**Hitch-mounted garden tool rack: product brief**

**Who and why**
- Owners of lawn tractors, quads and golf carts carry rakes, shovels and trimmers to the job by hand.
- They need a rack that rides in our garden hitch and hangs on the shed wall afterwards.

**Volume and cost**
- 2,000 a year.
- Factory cost up to €45, including tooling spread over the first year.

**Tools**
- Five places for handles up to 38 mm thick and from 400 mm long. Two places must also take a pair of 30 mm handles.
- 27.2 kg (60 lb) of tools in all.
- Tools go in and out by hand and must not swing about.

**On the vehicle**
- Hitch socket: level, 46 mm square inside, clear for 110 mm. Its 1/2 in cross pin sits 50 mm inside the mouth.
- Up to 800 mm wide. Top up to 800 mm above the socket's floor.
- Free rock at the top: up to 20 mm each way from upright.
- Braking at 0.3 g, with the tools' weight up to 1 m above their lower ends. No lasting bend at 1.5 times this load.

**Off the vehicle**
- One person removes it without tools. Empty mass up to 8.5 kg.
- Room for a gloved hand, 75 by 30 mm, on each side.
- Hangs on two 8 mm wall screws with flanged heads up to 18 mm. Stands out up to 110 mm from the wall when empty.

**Delivery**
- Parcel up to 800 x 250 x 150 mm. The buyer may assemble it with common spanners.

**Environment**
- Outdoors: rain, wet soil and constant shaking.

---

Positions along the vehicle are measured from the front faces of the crossbars. Heights are measured from the shank's underside.

**What the rack must bear**

1. **Weight.** 27.2 kg of tools weigh 267 N.
2. **Braking.** At 0.3 g the tools push forward with 80 N, 1 m above the floor they stand on. The top shelf is 658 mm above that floor, so it takes 80 x 1000 / 658 = 122 N. I use 120 N. This load governs the frame.

**Holding five tools without clips**

3. **Three pierced bars.** Each long handle drops through openings in line and lands on the lowest bar's floor. Gravity keeps it in, so there are no clips to buy or wear out. With only a top and a bottom bar, 600 mm apart, a 400 mm handle hanging by its tool's head would swing free. A middle shelf 300 mm below the top one catches it.
4. **Openings.** The three inner ones are 44 mm in the shelves and 40 mm in the base, for 38 mm handles. The outer two are 78 x 41 mm slots, which take two 30 mm handles side by side. In a plain slot a lone 38 mm handle could slide 78 - 38 = 40 mm, so a 22 mm waist keeps it in one end. Each has an 8 mm drain hole below it.

**A frame that fits the parcel**

5. **Bolted ladder.** A welded frame, 682 x 660 mm, cannot enter a parcel 250 mm wide. Two uprights therefore bolt to the three bars with 16 M8 bolts.
6. **Uprights.** With the tools spread evenly, each takes 60 N at the top, or 60 x 615 = 37 Nm at the upper base bolts. A flat 100 x 2 mm strip would see about 680 MPa there. A hat section with a 44 x 17 mm crown brings the plain bending stress to about 31 MPa through the bolt holes. The bolts load only the flanges, so the local stress is higher: I estimate 156 MPa, still to be tested. At 1.5 times load that would use up S235, so the uprights are 2 mm S355. With all the tools in one outer slot, the nearer upright takes 120 x 546 / 578 = 113 N, and 1.5 x 156 x 113 / 60 = 441 MPa is too much even for S355. Its foot must be stiffened before release, or the client asked for a limit per place.
7. **Base.** The uprights twist it with about 38 Nm from each side. A folded channel is cheap and open for welding, but an open section twists easily. A 1.2 mm back plate closes it into a box, 57 x 60 mm outside. With all 267 N in one outer slot, the plain bending stress through the next opening is about 10 MPa.
8. **Bolts.** M8 x 12 bolts fill their 6.5 mm weld nuts and end 10 mm behind the bars' faces, where the slots begin. A 16 mm bolt would stand about 1 mm into a slot, beside its waist. A locking patch resists the shaking.

**Leaving the shank behind**

9. **Removable shank.** A fixed shank reaching 96 mm into the socket, plus 57 mm of bar, would stand at least 153 mm off the wall. The limit is 110 mm, so the shank comes off.
10. **Two pins, one above the tube.** One pin would let the rack tip. Two pins 82 mm apart hold it, but with both through the tube, the plates round them would reach 55 mm ahead of the base: 112 mm in all. A closer pair would fit, but would rock more. I put the upper pin above the tube, through two lugs. The plates then reach 37 mm ahead, and the total is 94 mm.
11. **Pin load.** Braking gives 120 x 0.69 = 83 Nm about the lower pin. If the pins alone bear it, the upper one takes 83 / 0.082 = 1.0 kN. A 12 mm pin in double shear sees under 5 MPa.
12. **Pinning alone.** The lugs run on under the base as a seat and rise at its front as a heel. With the base set down and pushed against the heel, the holes line up, and one hand is free for the pins.
13. **Strip in the socket.** A bare shank, 45.16 mm with its coats, could roll in the 46 mm socket and move the rack's top about 15 mm sideways. With 8 mm from the pins that makes 23 mm, and 20 mm is allowed. A steel strip on the shank's top, 38 mm wide and 0.5 mm thick, leaves 46 - 45.66 = 0.34 mm of play. The roll then gives 0.34 / 38 x 693 = 6 mm, and the total is 14 mm. That holds for a tube of exactly 45 mm. Stock tube to EN 10219 may be 0.5 mm over, and not enter, or 0.5 mm under, and bring back the 23 mm. It must be bought or sorted to within 0.3 mm, less the spread of strip and coats.

**Making 2,000 a year for the price**

Press dies would have to be paid for out of €45 a rack, so nothing needs one.

- **Uprights, shelves, base, back plate:** laser-cut S355, folded on a press brake. Holes stay clear of the bends.
- **Cheek plates and lugs:** laser-cut S235, 3 and 4 mm, MIG welded with pins in their holes as the jig.
- **Shank and sleeve:** sawn from stock tube, the shank's held to size as in point 13. The shank's holes are drilled through both walls in one pass.
- **Strip:** laser-cut DC01, 0.5 mm, spot welded to the shank with one electrode inside the tube.
- **Handles:** 7.14 mm wire, thread-rolled to M8, bent and zinc plated.
- **Hitch pins:** 12 mm rod, cross-drilled, bent and zinc plated.
- **Frame finish:** 80 micron powder after all welding, with the threads plugged. Holes and sliding fits allow for it.
- **Bought:** flange bolts, weld nuts, lock nuts, thin nuts and hair pins.

**Putting it together**

At the factory:
1. Weld eight nuts into the base and four into each shelf.
2. Weld in the sleeve, then the back plate, which shuts off access to it. Add the cheek plates.
3. Weld the shelf corners, and the lugs and the strip to the shank.
4. Coat the frame pieces. Plate the handles and run on their thin nuts.

By the buyer:
1. Bolt the uprights to the base, then to the shelves. Square the frame and tighten.
2. Fit the handles with four lock nuts.
3. Set the base on the lugs. Push in the lower pin, then the upper, and clip both.
4. Slide the shank into the hitch and pin it.

**Check against the brief**

| Target | Verdict |
|---|---|
| Five places, handle sizes | Met: 40 mm holes; 78 x 41 mm slots |
| In and out by hand, no swinging | To be tested, and missed for a lone thin handle in a slot; a 38 mm handle has 6 mm of play in the shelves' round holes, a thinner one more. In the slots a lone 38 mm one has about 3 mm, as the waist keeps it in one end; one under 22 mm can still slip past the waist and slide 56 mm or more, a miss that needs a narrower waist or rubber inserts, not in the model yet |
| 27.2 kg; 1.5 times the braking load | To be tested with the tools spread evenly; missed, by estimate, with all in one outer slot, until the uprights' feet are stiffened |
| Socket and its pin | Length and pin met: 96 mm engaged; 13.5 mm hole. Fit not shown: 45.7 mm high with its strip and coats, but only if the tube is held to size |
| 800 mm wide, 800 mm high | Met: 682 and 716 mm |
| 20 mm free rock each way | Met fore and aft: about 12 mm each way, of which 9 at the pins and 3 in the socket, or 16 mm with a tube 0.5 mm under size. Not shown sideways: about 14 mm at full play, of which 6 from the shank's roll in the socket and 8 at the pins, but 23 mm with that smaller tube |
| No tools to remove | Met: two hair pins and two hitch pins |
| 8.5 kg | Met: about 7.4 kg with paint and weld beads, by estimate |
| Gloved hand, 75 x 30 mm | Met: 83 mm between the thin nuts, 34 mm deep |
| Wall screws; 110 mm off the wall | Met: 19 mm eyes, 11 mm slots; about 96 mm, as the rack hangs at a slight tilt |
| Parcel; common spanners | Met: the pieces pack into about 700 x 200 x 110 mm; the buyer's bolts and nuts are all 13 mm across flats |
| Rain and shaking | To be tested |
| €45 | Not costed, and open until pieces, coating and tooling are quoted; laser cutting, stock tube and the absence of press dies serve it |

Trade-offs I accept:
- The cheek plates hold the rack's foot about 20 mm off the wall.
- The keyholes are 578 mm apart and miss studs at 406 mm, so the wall may need a board.
- The pins keep some play, for easy fitting and for the coats. There is no clamp to take it up.
One I don't accept: on the upper pin alone, with a low heel, only the rack's weight would keep it from tipping forward. The lower pin therefore goes in first and comes out last. If it is forgotten, braking could tip the loaded rack at the driver, so the lugs' heel rises 33 mm past the upper pin and holds the base's front, up to 30 mm above that pin. Braking gives 120 x 0.642 = 77 Nm about the pin, so the heel takes 77 / 0.030 = 2.6 kN, and the two lugs see about 52 MPa.

design.py (build123d, millimetres) builds the pieces and their assembly, and ends with product, the parts list, where each made piece names the folder of its shop programs. Its other words: bodies: what moves as one, the first standing still; joins: how the copies of a body hold; joints: a tree, each at 0 in the pose drawn; after: joints that move first; holds_by: the pair that keeps a setting, or hand, or load; flexible: thin and springy; stops: copies that meet at the end of a range; order: each copy with the way it comes from, and how far; show: about six seconds of the product at work; stands: false if it is held, hung or bolted down; mounted: what a wall, door or bench holds; comes_out: pulls right out; bends: pressed aside as the other moves; carries: the load of its use; yearly: how many are made in a year; spec: the ratings, loads, sizes and flows of such a product.

FILE: design.py
"""Hitch-mounted garden tool carrier: a bolted ladder frame, pinned to a square shank."""
import math

from build123d import *


# Folded sheet
SHEET = 2  # base and uprights, which carry the fore-and-aft moment of the tools
THIN_SHEET = 1.2  # shelves and back plate
BEND_R, THIN_BEND_R = 3, 2
SEAM = 0.2  # the gap that a corner weld closes; no bead is drawn

# Crossbars
WIDTH = 682
BAR_DEPTH = 57
BAR_PITCH = 300
BASE_H = 60
SHELF_H = 39
TAB_FLAT = 14  # straight foot of a shelf's end tab
TOOL_Y = 30
TOOL_PITCH = 127
SHELF_HOLE = 44
BASE_HOLE = 40  # takes a 1-1/2 in shovel handle
SLOT_X, SLOT_L, SLOT_WAIST = 257, 78, 22  # the waist keeps a lone handle in one end
SLOT_Y, SLOT_W = 30.5, 41  # clear of the bend and of the bolts' tips
SLEEVE_D, SLEEVE_WALL = 45, 2  # under the base's middle hole, and wider, so that it leaves no ledge
SLEEVE_PLAY = 0.6  # for a sawn length between two bends
DRAIN = 8  # in the floor under each opening
NOTCHES = ((130, 120), (276, 72))  # middle and length, in the back plate: light and powder pass behind the outer openings
NOTCH_DEPTH, NOTCH_R = 16, 8

# Uprights
UPRIGHT_X = 289
UPRIGHT_W = 100
UPRIGHT_INSET = 4  # from the frame's top and bottom
CROWN_W, CROWN_H = 44, 17
FLANGE_R = 10
BOLT_SPAN = 75
BOLT_HOLE = 9.5  # with extra play, as four bends lie between the two rows
LEG_HOLE = 9  # for the handles
BASE_BOLT_PITCH = 30
SHELF_BOLT_DROP = 22
KEY_EYE, KEY_SLOT, KEY_RISE = 19, 11, 15  # for an 8 mm wall screw with a flanged head of 16 to 18
KEY_DROP = 93  # eye's centre, under the frame's top

# Handles
HANDLE_ROD = 7.14  # 9/32 in wire: the pitch diameter of M8-6g, on which the thread is rolled
HANDLE_SPAN = 98
HANDLE_DROP = 168  # middle, under the frame's top
HANDLE_REACH, HANDLE_TIP = 38, 15  # behind and in front of the bars' faces
HANDLE_R = 7.5
HANDLE_THREAD = 22

# Shank and its coupling
SHANK = 45
SHANK_WALL, SHANK_R = 2, 3
SHANK_FRONT, SHANK_REAR = -154, 57
SHANK_GAP = 11  # under the base, where the lugs run on as its seat
STRIP_W, STRIP_L, STRIP_T, STRIP_Y = 38, 90, 0.5, -107  # on the shank's top flat, inside the hitch
HITCH_HOLE, HITCH_HOLE_Y = 13.5, -108  # 0.6 of play on the hitch's pin once it is coated
PLATE = 3
CHEEK_PLAY = 1  # each side of the shank
CHEEK_TOP, CHEEK_NOSE = 57, 9  # above the base's underside; flat at its top
EYE_R = 15  # of cheeks and lugs, round the pins
CORNER_R = 3
LUG_PLATE, LUG_INSET = 4, 0.5  # a lug stands on the tube's flat, and overhangs its corner, which is the groove for the weld
LUG_FRONT, LUG_TOE = 50, 12  # ahead of the base; height of the upright edge there
LUG_HEEL, LUG_REAR = 54, 60  # the heel rises past the upper pin, and stops the base tipping forward on it; the seat runs past its back, and stops it tipping back
SEAT_PLAY = 0.2  # room for the coats on seat and heel
PIN_D, PIN_HOLE = 12, 12.7  # 0.5 of play once they are coated
LOWER_PIN_Y = 42
UPPER_PIN_Y, UPPER_PIN_RISE = -22, 18  # above the base's underside
PIN_TIP, PIN_STRAIGHT, PIN_ARM = 43, 78, 30  # tip from the shank's middle; lengths before and after the bend
PIN_R, PIN_BEND = 18, 60
PIN_TURNS = (8, 80)  # of the upper and lower pin's arm, forward of plumb
CROSS_HOLE, CROSS_AT = 3, 7
CHAMFER = 1

# Bought parts
M8, M8_PITCH, M8_FLATS = 8, 1.25, 13
FLANGE_D, FLANGE_EDGE = 18, 1.2
BOLT_L, BOLT_HEAD = 12, 8.1  # DIN 6921; it fills its nut and ends short of the tool slots
LOCK_NUT_HEX, LOCK_NUT_H = 7, 9.4  # DIN 6926
THIN_NUT_H = 4  # ISO 4035, the handle's collar
WELD_NUT_FLATS, WELD_NUT_H, PILOT_D, PILOT_BORE, PILOT_H = 14, 6.5, 10.5, 8.75, 0.9  # DIN 929
CLIP_WIRE, CLIP_LOOP = 2.5, 8  # the hair pin's wire, and the radius of its loop
CLIP_TIP, CLIP_BACK = 22, 28  # its straight leg, each way from the hitch pin
CLIP_WAIST, CLIP_FLARE = 40, 35  # angles of its waists round the hitch pin, and of its lead-in
CLIP_PRESS = 0.2  # the wavy leg is sprung this far against the pin

# Heights above the shank's underside
BASE_Z = SHANK + SHANK_GAP
SHELF_ZS = [BASE_Z + BASE_H + n * BAR_PITCH for n in (1, 2)]
TOP = SHELF_ZS[-1]
BASE_BOLT_ZS = [BASE_Z + (BASE_H + s * BASE_BOLT_PITCH) / 2 for s in (-1, 1)]
BOLT_ZS = BASE_BOLT_ZS + [z - SHELF_BOLT_DROP for z in SHELF_ZS]
HANDLE_Z = TOP - HANDLE_DROP
LEG_ZS = [HANDLE_Z + s * HANDLE_SPAN / 2 for s in (-1, 1)]
BOLT_XS = [s * UPRIGHT_X + k * BOLT_SPAN / 2 for s in (-1, 1) for k in (-1, 1)]
HANDLE_XS = [BOLT_XS[0], BOLT_XS[-1]]
UPPER_PIN = (UPPER_PIN_Y, BASE_Z + UPPER_PIN_RISE)
LOWER_PIN = (LOWER_PIN_Y, SHANK / 2)
SHANK_HOLES = [(HITCH_HOLE_Y, HITCH_HOLE), (LOWER_PIN_Y, PIN_HOLE)]
CHEEK_X = SHANK / 2 + CHEEK_PLAY
LUG_X = SHANK / 2 - LUG_INSET
SLEEVE_H = BASE_H - 2 * SHEET - SLEEVE_PLAY
BACK_H = BASE_H - 2 * SHEET - 2 * SEAM

UP = (Align.CENTER, Align.CENTER, Align.MIN)
DOWN = (Align.CENTER, Align.CENTER, Align.MAX)


def pierced(part, sheet, tool_hole, bolt_drops):
    """A crossbar with its tool openings and the pilot holes of its weld nuts. Origin: middle of the top front edge."""
    with BuildPart() as bar:
        add(part)
        with BuildSketch():
            with Locations([(n * TOOL_PITCH, TOOL_Y) for n in (-1, 0, 1)]):
                Circle(tool_hole / 2)
            with Locations((-SLOT_X, SLOT_Y), (SLOT_X, SLOT_Y)):
                Rectangle(SLOT_WAIST / 2, SLOT_WAIST)  # blunts the points of the waist
                with GridLocations(SLOT_L - SLOT_W, 0, 2, 1):
                    Circle(SLOT_W / 2)
        extrude(amount=-sheet, mode=Mode.SUBTRACT)
        with BuildSketch(Plane.XZ):
            with Locations([(x, -drop) for x in BOLT_XS for drop in bolt_drops]):
                Circle(PILOT_D / 2)
        extrude(amount=-sheet, mode=Mode.SUBTRACT)
    return bar.part


def make_base_bar():
    """A channel, open to the rear until the back plate is welded in."""
    with BuildPart() as base:
        Box(WIDTH, BAR_DEPTH, BASE_H, align=(Align.CENTER, Align.MIN, Align.MAX))
        fillet(base.edges().filter_by(Axis.X).group_by(Axis.Y)[0], BEND_R + SHEET)
        offset(amount=-SHEET, openings=[base.faces().sort_by(Axis.Y)[-1], *base.faces().filter_by(Axis.X)])
        fillet(base.edges().filter_by(Axis.Z).group_by(Axis.Y)[-1], THIN_BEND_R + THIN_SHEET)  # follows the back plate's bends
        # the floor that the tools stand on
        with Locations([(x, TOOL_Y, -BASE_H) for x in (-SLOT_X, -TOOL_PITCH, 0, TOOL_PITCH, SLOT_X)]):
            Cylinder(DRAIN / 2, SHEET, align=UP, mode=Mode.SUBTRACT)
    return pierced(base.part, SHEET, BASE_HOLE, [BASE_Z + BASE_H - z for z in BASE_BOLT_ZS])


def make_back_plate():
    """Makes the base a closed box, which bears the twist of the uprights; its ends fold forward and cap the channel."""
    with BuildPart() as back:
        # the ends lie flush in the channel, without the rounding of their dressed welds
        Box(WIDTH, BAR_DEPTH - SHEET, BACK_H, align=(Align.CENTER, Align.MIN, Align.MAX))
        fillet(back.edges().filter_by(Axis.Z).group_by(Axis.Y)[-1], THIN_BEND_R + THIN_SHEET)
        offset(amount=-THIN_SHEET, openings=[back.faces().sort_by(Axis.Y)[0], *back.faces().filter_by(Axis.Z)])
        fillet(back.edges().filter_by(Axis.X).group_by(Axis.Y)[0], BEND_R)  # follows the channel's bends
        with BuildSketch(Plane.XZ):
            for middle, length in NOTCHES:
                with GridLocations(2 * middle, 0, 2, 1):
                    RectangleRounded(length, 2 * NOTCH_DEPTH, NOTCH_R)
        extrude(amount=-BAR_DEPTH, mode=Mode.SUBTRACT)
    return back.part


def make_shelf_bar():
    """A front wall with its shelf and end tabs folded back; the corners are mitred, and welded shut with the seams."""
    outer, mitre = THIN_BEND_R + THIN_SHEET, THIN_BEND_R - SEAM
    tip = (BAR_DEPTH, -THIN_SHEET - SEAM)
    with BuildPart() as shelf:
        Box(WIDTH, BAR_DEPTH, SHELF_H, align=(Align.CENTER, Align.MIN, Align.MAX))
        fillet(shelf.faces().sort_by(Axis.Y)[0].edges().sort_by(Axis.Z)[1:], outer)
        offset(amount=-THIN_SHEET, openings=[shelf.faces().sort_by(Axis.Y)[-1], shelf.faces().sort_by(Axis.Z)[0]])
        with BuildSketch(Plane.XZ):
            with Locations((WIDTH / 2 - outer, -outer)):
                Polygon((0, 0), (outer, mitre), (outer, outer), (mitre, outer), align=None)
            mirror(about=Plane.YZ)
        extrude(amount=-outer, mode=Mode.SUBTRACT)
        with Locations([(s * WIDTH / 2, 0, -THIN_SHEET) for s in (-1, 1)]):
            Box(2 * THIN_SHEET, 2 * BAR_DEPTH, SEAM, align=DOWN, mode=Mode.SUBTRACT)
        with BuildSketch(Plane.YZ):  # the tabs' rounded outline
            with BuildLine():
                Polyline(tip, (BAR_DEPTH, 0), (0, 0), (0, -SHELF_H), (TAB_FLAT, -SHELF_H))
                TangentArc((TAB_FLAT, -SHELF_H), tip, tangent=(1, 0))
            make_face()
        extrude(amount=WIDTH / 2, both=True, mode=Mode.INTERSECT)
    return pierced(shelf.part, THIN_SHEET, SHELF_HOLE, [SHELF_BOLT_DROP])


def make_sleeve():
    with BuildPart() as sleeve:
        with BuildSketch():
            Circle(SLEEVE_D / 2)
            Circle(SLEEVE_D / 2 - SLEEVE_WALL, mode=Mode.SUBTRACT)
        extrude(amount=SLEEVE_H)
    return sleeve.part


def make_upright():
    """Hat channel, crown toward -y; it stands at its height in the frame."""
    foot, length = BASE_Z + UPRIGHT_INSET, TOP - BASE_Z - 2 * UPRIGHT_INSET
    with BuildPart() as upright:
        with BuildSketch(Plane.XY.offset(foot)) as hat:
            Rectangle(UPRIGHT_W, SHEET, align=(Align.CENTER, Align.MAX))
            Rectangle(CROWN_W, CROWN_H, align=(Align.CENTER, Align.MAX))
            Rectangle(CROWN_W - 2 * SHEET, CROWN_H - SHEET, align=(Align.CENTER, Align.MAX), mode=Mode.SUBTRACT)
            for y, radius in ((-CROWN_H, BEND_R + SHEET), (SHEET - CROWN_H, BEND_R), (-SHEET, BEND_R), (0, BEND_R + SHEET)):
                fillet(hat.vertices().filter_by_position(Axis.Y, y - 0.1, y + 0.1).filter_by(lambda v: abs(v.X) < CROWN_W), radius)
        extrude(amount=length)
        sides = upright.edges().filter_by(Axis.Y).group_by(Axis.X)
        fillet(sides[0] + sides[-1], FLANGE_R)
        with BuildSketch(Plane.XZ):
            for heights, hole in ((BOLT_ZS, BOLT_HOLE), (LEG_ZS, LEG_HOLE)):
                with Locations([(s * BOLT_SPAN / 2, z) for s in (-1, 1) for z in heights]):
                    Circle(hole / 2)
        extrude(amount=SHEET, mode=Mode.SUBTRACT)
        with BuildSketch(Plane.XZ) as keyhole:
            with Locations((0, TOP - KEY_DROP)):
                Circle(KEY_EYE / 2)
                SlotCenterPoint((0, KEY_RISE / 2), (0, KEY_RISE), KEY_SLOT)
            fillet(keyhole.vertices().filter_by(lambda v: abs(v.X) > 1).group_by(Axis.Y)[-2], KEY_SLOT / 2)
        extrude(amount=CROWN_H, mode=Mode.SUBTRACT)
    return upright.part


def tangent_point(point, centre, side):
    """Where a line from the point touches the eye round a pin; side is 1 or -1."""
    ray = Vector(point) - Vector(centre)
    return Vector(centre) + ray.normalized().rotate(Axis.Z, side * math.degrees(math.acos(EYE_R / ray.length))) * EYE_R


def make_cheek_plate():
    """Wraps the base's front and underside. Drawn flat: x is the frame's y, and y its z."""
    upper, lower = Vector(UPPER_PIN), Vector(LOWER_PIN)
    nose, rear = (-CHEEK_NOSE, BASE_Z + CHEEK_TOP), LOWER_PIN_Y + EYE_R
    with BuildPart() as cheek:
        with BuildSketch() as outline:
            SlotCenterPoint((upper + lower) / 2, lower, 2 * EYE_R)
            Polygon(upper, lower, (rear, lower.Y), (rear, nose[1]), nose, tangent_point(nose, upper, 1), align=None)
            fillet(outline.vertices().sort_by_distance(nose)[0], CORNER_R)
            with Locations((0, BASE_Z)):
                Rectangle(2 * BAR_DEPTH, BASE_H, align=Align.MIN, mode=Mode.SUBTRACT)
            with Locations(upper, lower):
                Circle(PIN_HOLE / 2, mode=Mode.SUBTRACT)
        extrude(amount=PLATE)
    return cheek.part


def make_lug():
    """Stands on the shank and takes the upper pin. With the base on its seat and against its heel, the holes are in line. Drawn flat like the cheek."""
    toe = (-LUG_FRONT, SHANK + LUG_TOE)
    nook, heel = (-SEAT_PLAY, BASE_Z - SEAT_PLAY), (-SEAT_PLAY, BASE_Z + LUG_HEEL)
    with BuildPart() as lug:
        with BuildSketch() as outline:
            Polygon((-LUG_FRONT, SHANK), (LUG_REAR, SHANK), (LUG_REAR, nook[1]), nook, heel,
                    tangent_point(heel, UPPER_PIN, 1), tangent_point(toe, UPPER_PIN, -1), toe, align=None)
            fillet([outline.vertices().sort_by_distance(corner)[0] for corner in (toe, nook, heel)], CORNER_R)
            with Locations(UPPER_PIN):
                Circle(EYE_R)
                Circle(PIN_HOLE / 2, mode=Mode.SUBTRACT)
        extrude(amount=LUG_PLATE)
    return lug.part


def make_shank():
    with BuildPart() as shank:
        with BuildSketch(Plane.XZ.offset(-SHANK_REAR)):
            RectangleRounded(SHANK, SHANK, SHANK_R)
            offset(amount=-SHANK_WALL, mode=Mode.SUBTRACT)
        extrude(amount=SHANK_REAR - SHANK_FRONT)
        with BuildSketch(Plane.YZ):
            for y, hole in SHANK_HOLES:
                with Locations((y, 0)):
                    Circle(hole / 2)
        extrude(amount=SHANK, both=True, mode=Mode.SUBTRACT)
    return shank.part


def make_strip():
    """Takes up most of the shank's play in the hitch, and so its roll."""
    with BuildPart() as strip:
        with BuildSketch():
            RectangleRounded(STRIP_W, STRIP_L, CORNER_R)
        extrude(amount=STRIP_T)
    return strip.part


def make_handle():
    """Square U-bolt in the xy plane, its M8 legs toward -y."""
    leg = HANDLE_SPAN / 2
    with BuildPart() as handle:
        with BuildLine() as path:
            FilletPolyline((-leg, -HANDLE_TIP), (-leg, HANDLE_REACH), (leg, HANDLE_REACH), (leg, -HANDLE_TIP), radius=HANDLE_R)
        with BuildSketch(Plane((-leg, -HANDLE_TIP, 0), z_dir=(0, 1, 0))):
            Circle(HANDLE_ROD / 2)
        sweep(path=path.line)
        with BuildSketch(Plane.XZ.offset(HANDLE_TIP)):
            with GridLocations(HANDLE_SPAN, 0, 2, 1):
                Circle(M8 / 2)
        extrude(amount=-HANDLE_THREAD)
        chamfer(handle.edges().group_by(Axis.Y)[0], CHAMFER)
    return handle.part


def make_hitch_pin():
    """Tip at the origin, shaft along +x, arm bent toward -z."""
    with BuildPart() as pin:
        with BuildLine(Plane.XZ) as path:
            Line((0, 0), (PIN_STRAIGHT, 0))
            knee = CenterArc((PIN_STRAIGHT, -PIN_R), PIN_R, 90, -PIN_BEND)
            PolarLine(knee @ 1, PIN_ARM, -PIN_BEND)
        with BuildSketch(Plane.YZ):
            Circle(PIN_D / 2)
        sweep(path=path.line)
        chamfer(pin.faces().filter_by(GeomType.PLANE).edges(), CHAMFER)
        with Locations((CROSS_AT, 0, 0)):
            Cylinder(CROSS_HOLE / 2, 2 * PIN_D, mode=Mode.SUBTRACT)
    return pin.part


def make_hair_pin():
    """The straight leg lies on the x axis; the wavy leg grips a hitch pin along z."""
    grip, neck = (PIN_D + CLIP_WIRE) / 2 - CLIP_PRESS, 2 * CLIP_WIRE
    waist = Vector(grip + neck, 0).rotate(Axis.Z, CLIP_WAIST)  # centre of the bend in front of the pin
    with BuildPart() as clip:
        with BuildLine() as wire:
            Line((CLIP_TIP, 0), (-CLIP_BACK, 0))
            behind = CenterArc((-waist.X, waist.Y), neck, -CLIP_WAIST, -90)
            loop = CenterArc((-CLIP_BACK, CLIP_LOOP), CLIP_LOOP, -90, -180 - CLIP_WAIST)
            Line(loop @ 1, behind @ 1)
            CenterArc((0, 0), grip, CLIP_WAIST, 180 - 2 * CLIP_WAIST)
            lip = CenterArc(waist, neck, 180 + CLIP_WAIST, 90 - CLIP_WAIST + CLIP_FLARE)
            PolarLine(lip @ 1, 3 * CLIP_WIRE, CLIP_FLARE)
        with BuildSketch(Plane.YZ.offset(CLIP_TIP)):
            Circle(CLIP_WIRE / 2)
        sweep(path=wire.line)
    return clip.part


def hexagon(flats, height):
    with BuildPart() as body:
        with BuildSketch():
            RegularPolygon(flats / 2, 6, major_radius=False)
        extrude(amount=height)
        Cone(0.475 * flats + math.sqrt(3) * height, 0.475 * flats, height, align=UP, mode=Mode.INTERSECT)  # takes the top corners off
    return body.part


def flanged_hexagon(height):
    with BuildPart() as body:
        add(hexagon(M8_FLATS, height))
        Cylinder(FLANGE_D / 2, FLANGE_EDGE, align=UP)
        with Locations((0, 0, FLANGE_EDGE)):
            Cone(FLANGE_D / 2, M8_FLATS / 2 - 0.1, FLANGE_EDGE, align=UP)
    return body.part


def make_flange_bolt():
    with BuildPart() as bolt:
        add(flanged_hexagon(BOLT_HEAD))
        Cylinder(M8 / 2, BOLT_L, align=DOWN)
        chamfer(bolt.faces().sort_by(Axis.Z)[0].edges(), CHAMFER)
    return bolt.part


def make_lock_nut():
    with BuildPart() as nut:
        add(flanged_hexagon(LOCK_NUT_HEX))
        Cylinder(0.46 * M8_FLATS, LOCK_NUT_H, align=UP)  # holds the nylon ring
        fillet(nut.faces().sort_by(Axis.Z)[-1].edges(), CHAMFER)
        Hole(M8 / 2)
    return nut.part


def make_collar_nut():
    with BuildPart() as nut:
        add(hexagon(M8_FLATS, THIN_NUT_H))
        Hole(M8 / 2)
    return nut.part


def make_weld_nut():
    with BuildPart() as nut:
        add(hexagon(WELD_NUT_FLATS, WELD_NUT_H))
        Cylinder(PILOT_D / 2 - 0.05, PILOT_H, align=DOWN)
        Cylinder(PILOT_BORE / 2, PILOT_H, align=DOWN, mode=Mode.SUBTRACT)
        Hole(M8 / 2)
    return nut.part


if __name__ == "__main__":
    shelf, upright, cheek, lug, handle = make_shelf_bar(), make_upright(), make_cheek_plate(), make_lug(), make_handle()
    pin, clip, bolt = make_hitch_pin(), make_hair_pin(), make_flange_bolt()
    weld_nut, lock_nut, collar_nut = make_weld_nut(), make_lock_nut(), make_collar_nut()
    bolts = [(x, z) for z in BOLT_ZS for x in BOLT_XS]
    legs = [(x, z) for x in HANDLE_XS for z in LEG_ZS]
    pins = [Location((-PIN_TIP, y, z), (-turn, 0, 0)) for (y, z), turn in zip((UPPER_PIN, LOWER_PIN), PIN_TURNS)]
    assembly = Compound(children=[
        Location((0, 0, SHANK / 2)) * make_shank(),  # Shank-1
        *[Location(Plane.YZ.offset(x)) * lug for x in (-LUG_X, LUG_X - LUG_PLATE)],  # Lug
        Location((0, STRIP_Y, SHANK)) * make_strip(),  # Strip-1
        Location((0, 0, BASE_Z + BASE_H)) * make_base_bar(),  # Base bar-1
        Location((0, TOOL_Y, BASE_Z + SHEET)) * make_sleeve(),  # Sleeve-1
        Location((0, SHEET, BASE_Z + SHEET + SEAM + BACK_H)) * make_back_plate(),  # Back plate-1
        *[Location(Plane.YZ.offset(x)) * cheek for x in (-CHEEK_X - PLATE, CHEEK_X)],  # Cheek plate
        *[Location((0, 0, z)) * shelf for z in SHELF_ZS],  # Shelf bar
        *[Location((x, 0, 0)) * upright for x in (-UPRIGHT_X, UPRIGHT_X)],  # Upright
        *[Location((x, SHEET if z in BASE_BOLT_ZS else THIN_SHEET, z), (-90, 0, 0)) * weld_nut for x, z in bolts],  # Weld nut
        *[Location((x, -SHEET, z), (90, 0, 0)) * bolt for x, z in bolts],  # Flange bolt
        *[Location((x, 0, HANDLE_Z), (0, 90, 0)) * handle for x in HANDLE_XS],  # Handle
        *[Location((x, 0, z), (-90, 0, 30)) * collar_nut for x, z in legs],  # Collar nut
        *[Location((x, -SHEET, z), (90, 0, 0)) * lock_nut for x, z in legs],  # Lock nut
        *[place * pin for place in pins],  # Hitch pin
        *[place * Location((CROSS_AT, 0, 0), (0, -90, 0)) * clip for place in pins],  # Hair pin
    ])

RED, ZINC = "#7a0c22 paint", "zinc steel"
COAT_UM, ZINC_UM = 80, 8
RATED = 267  # N of tools
BRAKING = 120  # N on the top shelf at 0.3 g, from long tools with their weight 1 m above the base's floor
CLIP_PULL, PIN_PULL, LIFT = 29, 85, 80  # until each is free
PIN_PUSH = PIN_STRAIGHT - PIN_TIP - CHEEK_X - PLATE + math.sqrt((PIN_R - PIN_D / 2) ** 2 - (PIN_R - PIN_HOLE / 2) ** 2)  # until its knee meets the cheek


def copies(name, first, last):
    return [f"{name}-{n}" for n in range(first, last + 1)]


def m8(male, start, end):
    return {"male": male, "d": M8, "pitch": M8_PITCH, "from": start, "to": end}


def welded_nuts(bar, first, last):
    return [[nut, bar, "weld"] for nut in copies("Weld nut", first, last)]  # projection welds


def put(names, way, travel):
    return {"put": names, "from": way, "travel": travel}


FRONT, REAR, ABOVE, BELOW, RIGHT = [0, -1, 0], [0, 1, 0], [0, 0, 1], [0, 0, -1], [1, 0, 0]
CLIP_WAYS = [[0, -math.sin(math.radians(turn)), -math.cos(math.radians(turn))] for turn in PIN_TURNS]

product = {
    "name": "Hitch-mounted garden tool carrier",
    "yearly": 2000,

    "pieces": {
        "Shank": {"folder": "shank", "material": "mild steel S235", "finish": RED},
        "Lug": {"folder": "lug", "material": "mild steel S235", "finish": RED},
        "Strip": {"folder": "strip", "material": "mild steel DC01", "finish": RED},
        "Base bar": {"folder": "base_bar", "material": "structural steel S355", "finish": RED},
        "Sleeve": {"folder": "sleeve", "material": "structural steel S355", "finish": RED},
        "Back plate": {"folder": "back_plate", "material": "structural steel S355", "finish": RED},
        "Cheek plate": {"folder": "cheek_plate", "material": "mild steel S235", "finish": RED},
        "Shelf bar": {"folder": "shelf_bar", "material": "structural steel S355", "finish": RED},
        "Upright": {"folder": "upright", "material": "structural steel S355", "finish": RED},
        "Handle": {"folder": "handle", "material": "cold-heading steel C10C", "finish": ZINC,
                   "threads": [m8(True, [s * HANDLE_SPAN / 2, -HANDLE_TIP, 0], [s * HANDLE_SPAN / 2, HANDLE_THREAD - HANDLE_TIP, 0]) for s in (-1, 1)]},
        "Hitch pin": {"folder": "hitch_pin", "material": "mild steel S235", "finish": ZINC},
        "Hair pin": {"bought": "hair pin (R-clip) 2.5 x 60 for a 12 mm pin, zinc plated", "material": "spring steel", "finish": ZINC, "grams": 5, "flexible": True},
        "Flange bolt": {"bought": "hex flange bolt M8 x 12, class 8.8, zinc plated, DIN 6921, with a thread-locking patch to DIN 267-28",
                        "material": "steel, class 8.8", "finish": ZINC, "grams": 14, "threads": [m8(True, [0, 0, -2 * M8_PITCH], [0, 0, -BOLT_L])]},
        "Lock nut": {"bought": "flanged nylon-insert lock nut M8, class 8, zinc plated, DIN 6926", "material": "steel, class 8", "finish": ZINC, "grams": 8,
                     "threads": [m8(False, [0, 0, 0], [0, 0, LOCK_NUT_H])]},
        "Collar nut": {"bought": "ISO4035 M8"},
        "Weld nut": {"bought": "hexagon weld nut M8, unplated, DIN 929", "material": "mild steel S235", "finish": RED, "grams": 6,
                     "threads": [m8(False, [0, 0, 0], [0, 0, WELD_NUT_H])]},
    },

    "bodies": {
        "shank": ["Shank-1", "Lug-1", "Lug-2", "Strip-1"],
        "rack": ["Base bar-1", "Sleeve-1", "Back plate-1"] + [copy for name, count in (
            ("Cheek plate", 2), ("Shelf bar", 2), ("Upright", 2), ("Handle", 2), ("Weld nut", 16), ("Flange bolt", 16), ("Collar nut", 4), ("Lock nut", 4),
        ) for copy in copies(name, 1, count)],
        "upper pin": ["Hitch pin-1"], "lower pin": ["Hitch pin-2"], "upper clip": ["Hair pin-1"], "lower clip": ["Hair pin-2"],
    },
    "joins": [
        *[[lug, "Shank-1", "weld"] for lug in copies("Lug", 1, 2)],  # MIG, pinned in a jig: stitched inside, and in the groove outside, dressed flush
        ["Strip-1", "Shank-1", "weld"],  # spot welds, with one electrode inside the tube
        *[[piece, "Base bar-1", "weld"] for piece in ["Sleeve-1", *copies("Cheek plate", 1, 2)]],  # MIG fillets: the sleeve's before the back is closed, the cheeks' outside, clear of the lugs
        ["Back plate-1", "Base bar-1", "weld"],  # MIG: stitched along floor and top, and all round the ends, which are dressed
        *welded_nuts("Base bar-1", 1, 8), *welded_nuts("Shelf bar-1", 9, 12), *welded_nuts("Shelf bar-2", 13, 16),
    ],
    "joints": [
        *[{"name": f"{level} clip", "type": "slide", "on": "shank", "moves": f"{level} clip", "at": [CROSS_AT - PIN_TIP, *at], "axis": way,
           "range": [0, CLIP_PULL], "comes_out": True, "holds_by": [f"Hair pin-{n}", f"Hitch pin-{n}"]}
          for n, level, at, way in zip((1, 2), ("upper", "lower"), (UPPER_PIN, LOWER_PIN), CLIP_WAYS)],
        # a hitch pin also turns freely in its holes, and floats between its knee and its hair pin
        *[{"name": f"{level} pin", "type": "slide", "on": "shank", "moves": f"{level} pin", "at": [0, *at], "axis": RIGHT,
           "range": [-PIN_PUSH, PIN_PULL], "comes_out": True, "after": {f"{level} clip": CLIP_PULL}}
          for level, at in (("upper", UPPER_PIN), ("lower", LOWER_PIN))],
        # unpinned, the rack's weight lies on the lugs' seats; the hands steady it and lift it off
        {"name": "lift off", "type": "slide", "on": "shank", "moves": "rack", "at": [0, *LOWER_PIN], "axis": ABOVE, "range": [-SEAT_PLAY, LIFT], "comes_out": True,
         "holds_by": "hand", "after": {"upper clip": CLIP_PULL, "lower clip": CLIP_PULL, "upper pin": PIN_PULL, "lower pin": PIN_PULL}},
    ],
    "stops": [
        *[{"joint": f"{level} pin", "at": -PIN_PUSH, "between": [f"Hitch pin-{n}", "Cheek plate-2"]} for n, level in ((1, "upper"), (2, "lower"))],
        {"joint": "lift off", "at": -SEAT_PLAY, "between": ["Base bar-1", "Lug-1"]},
    ],
    "bends": [[f"Hair pin-{n}", f"Hitch pin-{n}"] for n in (1, 2)],
    "order": [
        {"group": "shank", "steps": [{"put": ["Shank-1"]}, put(copies("Lug", 1, 2), ABOVE, 20), put(["Strip-1"], ABOVE, 20)]},
        {"group": "base", "steps": [{"put": ["Base bar-1"]}, put(copies("Weld nut", 1, 8), REAR, 70), put(["Sleeve-1"], REAR, 60),
                                    put(["Back plate-1"], REAR, 60), put(copies("Cheek plate", 1, 2), BELOW, 70)]},
        {"group": "middle shelf", "steps": [{"put": ["Shelf bar-1"]}, put(copies("Weld nut", 9, 12), REAR, 70)]},
        {"group": "top shelf", "steps": [{"put": ["Shelf bar-2"]}, put(copies("Weld nut", 13, 16), REAR, 70)]},
        *[{"group": f"handle {n}", "steps": [{"put": [f"Handle-{n}"]}, put(copies("Collar nut", 2 * n - 1, 2 * n), FRONT, 25)]} for n in (1, 2)],
        {"put": ["@base"]},
        put(copies("Upright", 1, 2), FRONT, 30), put(copies("Flange bolt", 1, 8), FRONT, 30),
        put(["@middle shelf"], REAR, 30), put(copies("Flange bolt", 9, 12), FRONT, 30),
        put(["@top shelf"], REAR, 30), put(copies("Flange bolt", 13, 16), FRONT, 30),
        put(["@handle 1"], REAR, 30), put(["@handle 2"], REAR, 30), put(copies("Lock nut", 1, 4), FRONT, 25),
        put(["@shank"], BELOW, LIFT), put(copies("Hitch pin", 1, 2), RIGHT, PIN_PULL),
        *[put([f"Hair pin-{n}"], way, CLIP_PULL) for n, way in zip((1, 2), CLIP_WAYS)],
    ],
    "show": [
        {"move": {"upper clip": CLIP_PULL, "lower clip": CLIP_PULL}, "seconds": 0.8},
        {"move": {"upper pin": PIN_PULL, "lower pin": PIN_PULL}, "seconds": 1},
        {"move": {"lift off": LIFT}, "seconds": 1.2},
        {"move": {"lift off": 0}, "seconds": 1.2},
        {"move": {"upper pin": 0, "lower pin": 0}, "seconds": 1},
        {"move": {"upper clip": 0, "lower clip": 0}, "seconds": 0.8},
    ],
    "carries": [{"on": ["Base bar-1"], "newtons": RATED}, {"on": ["Shelf bar-2"], "newtons": BRAKING, "way": FRONT}],
    "stands": False,
    "mounted": ["Shank-1"],  # in the vehicle's hitch, by that hitch's own pin
    "spec": {"size": [WIDTH, None, TOP], "grams": 7400},
}
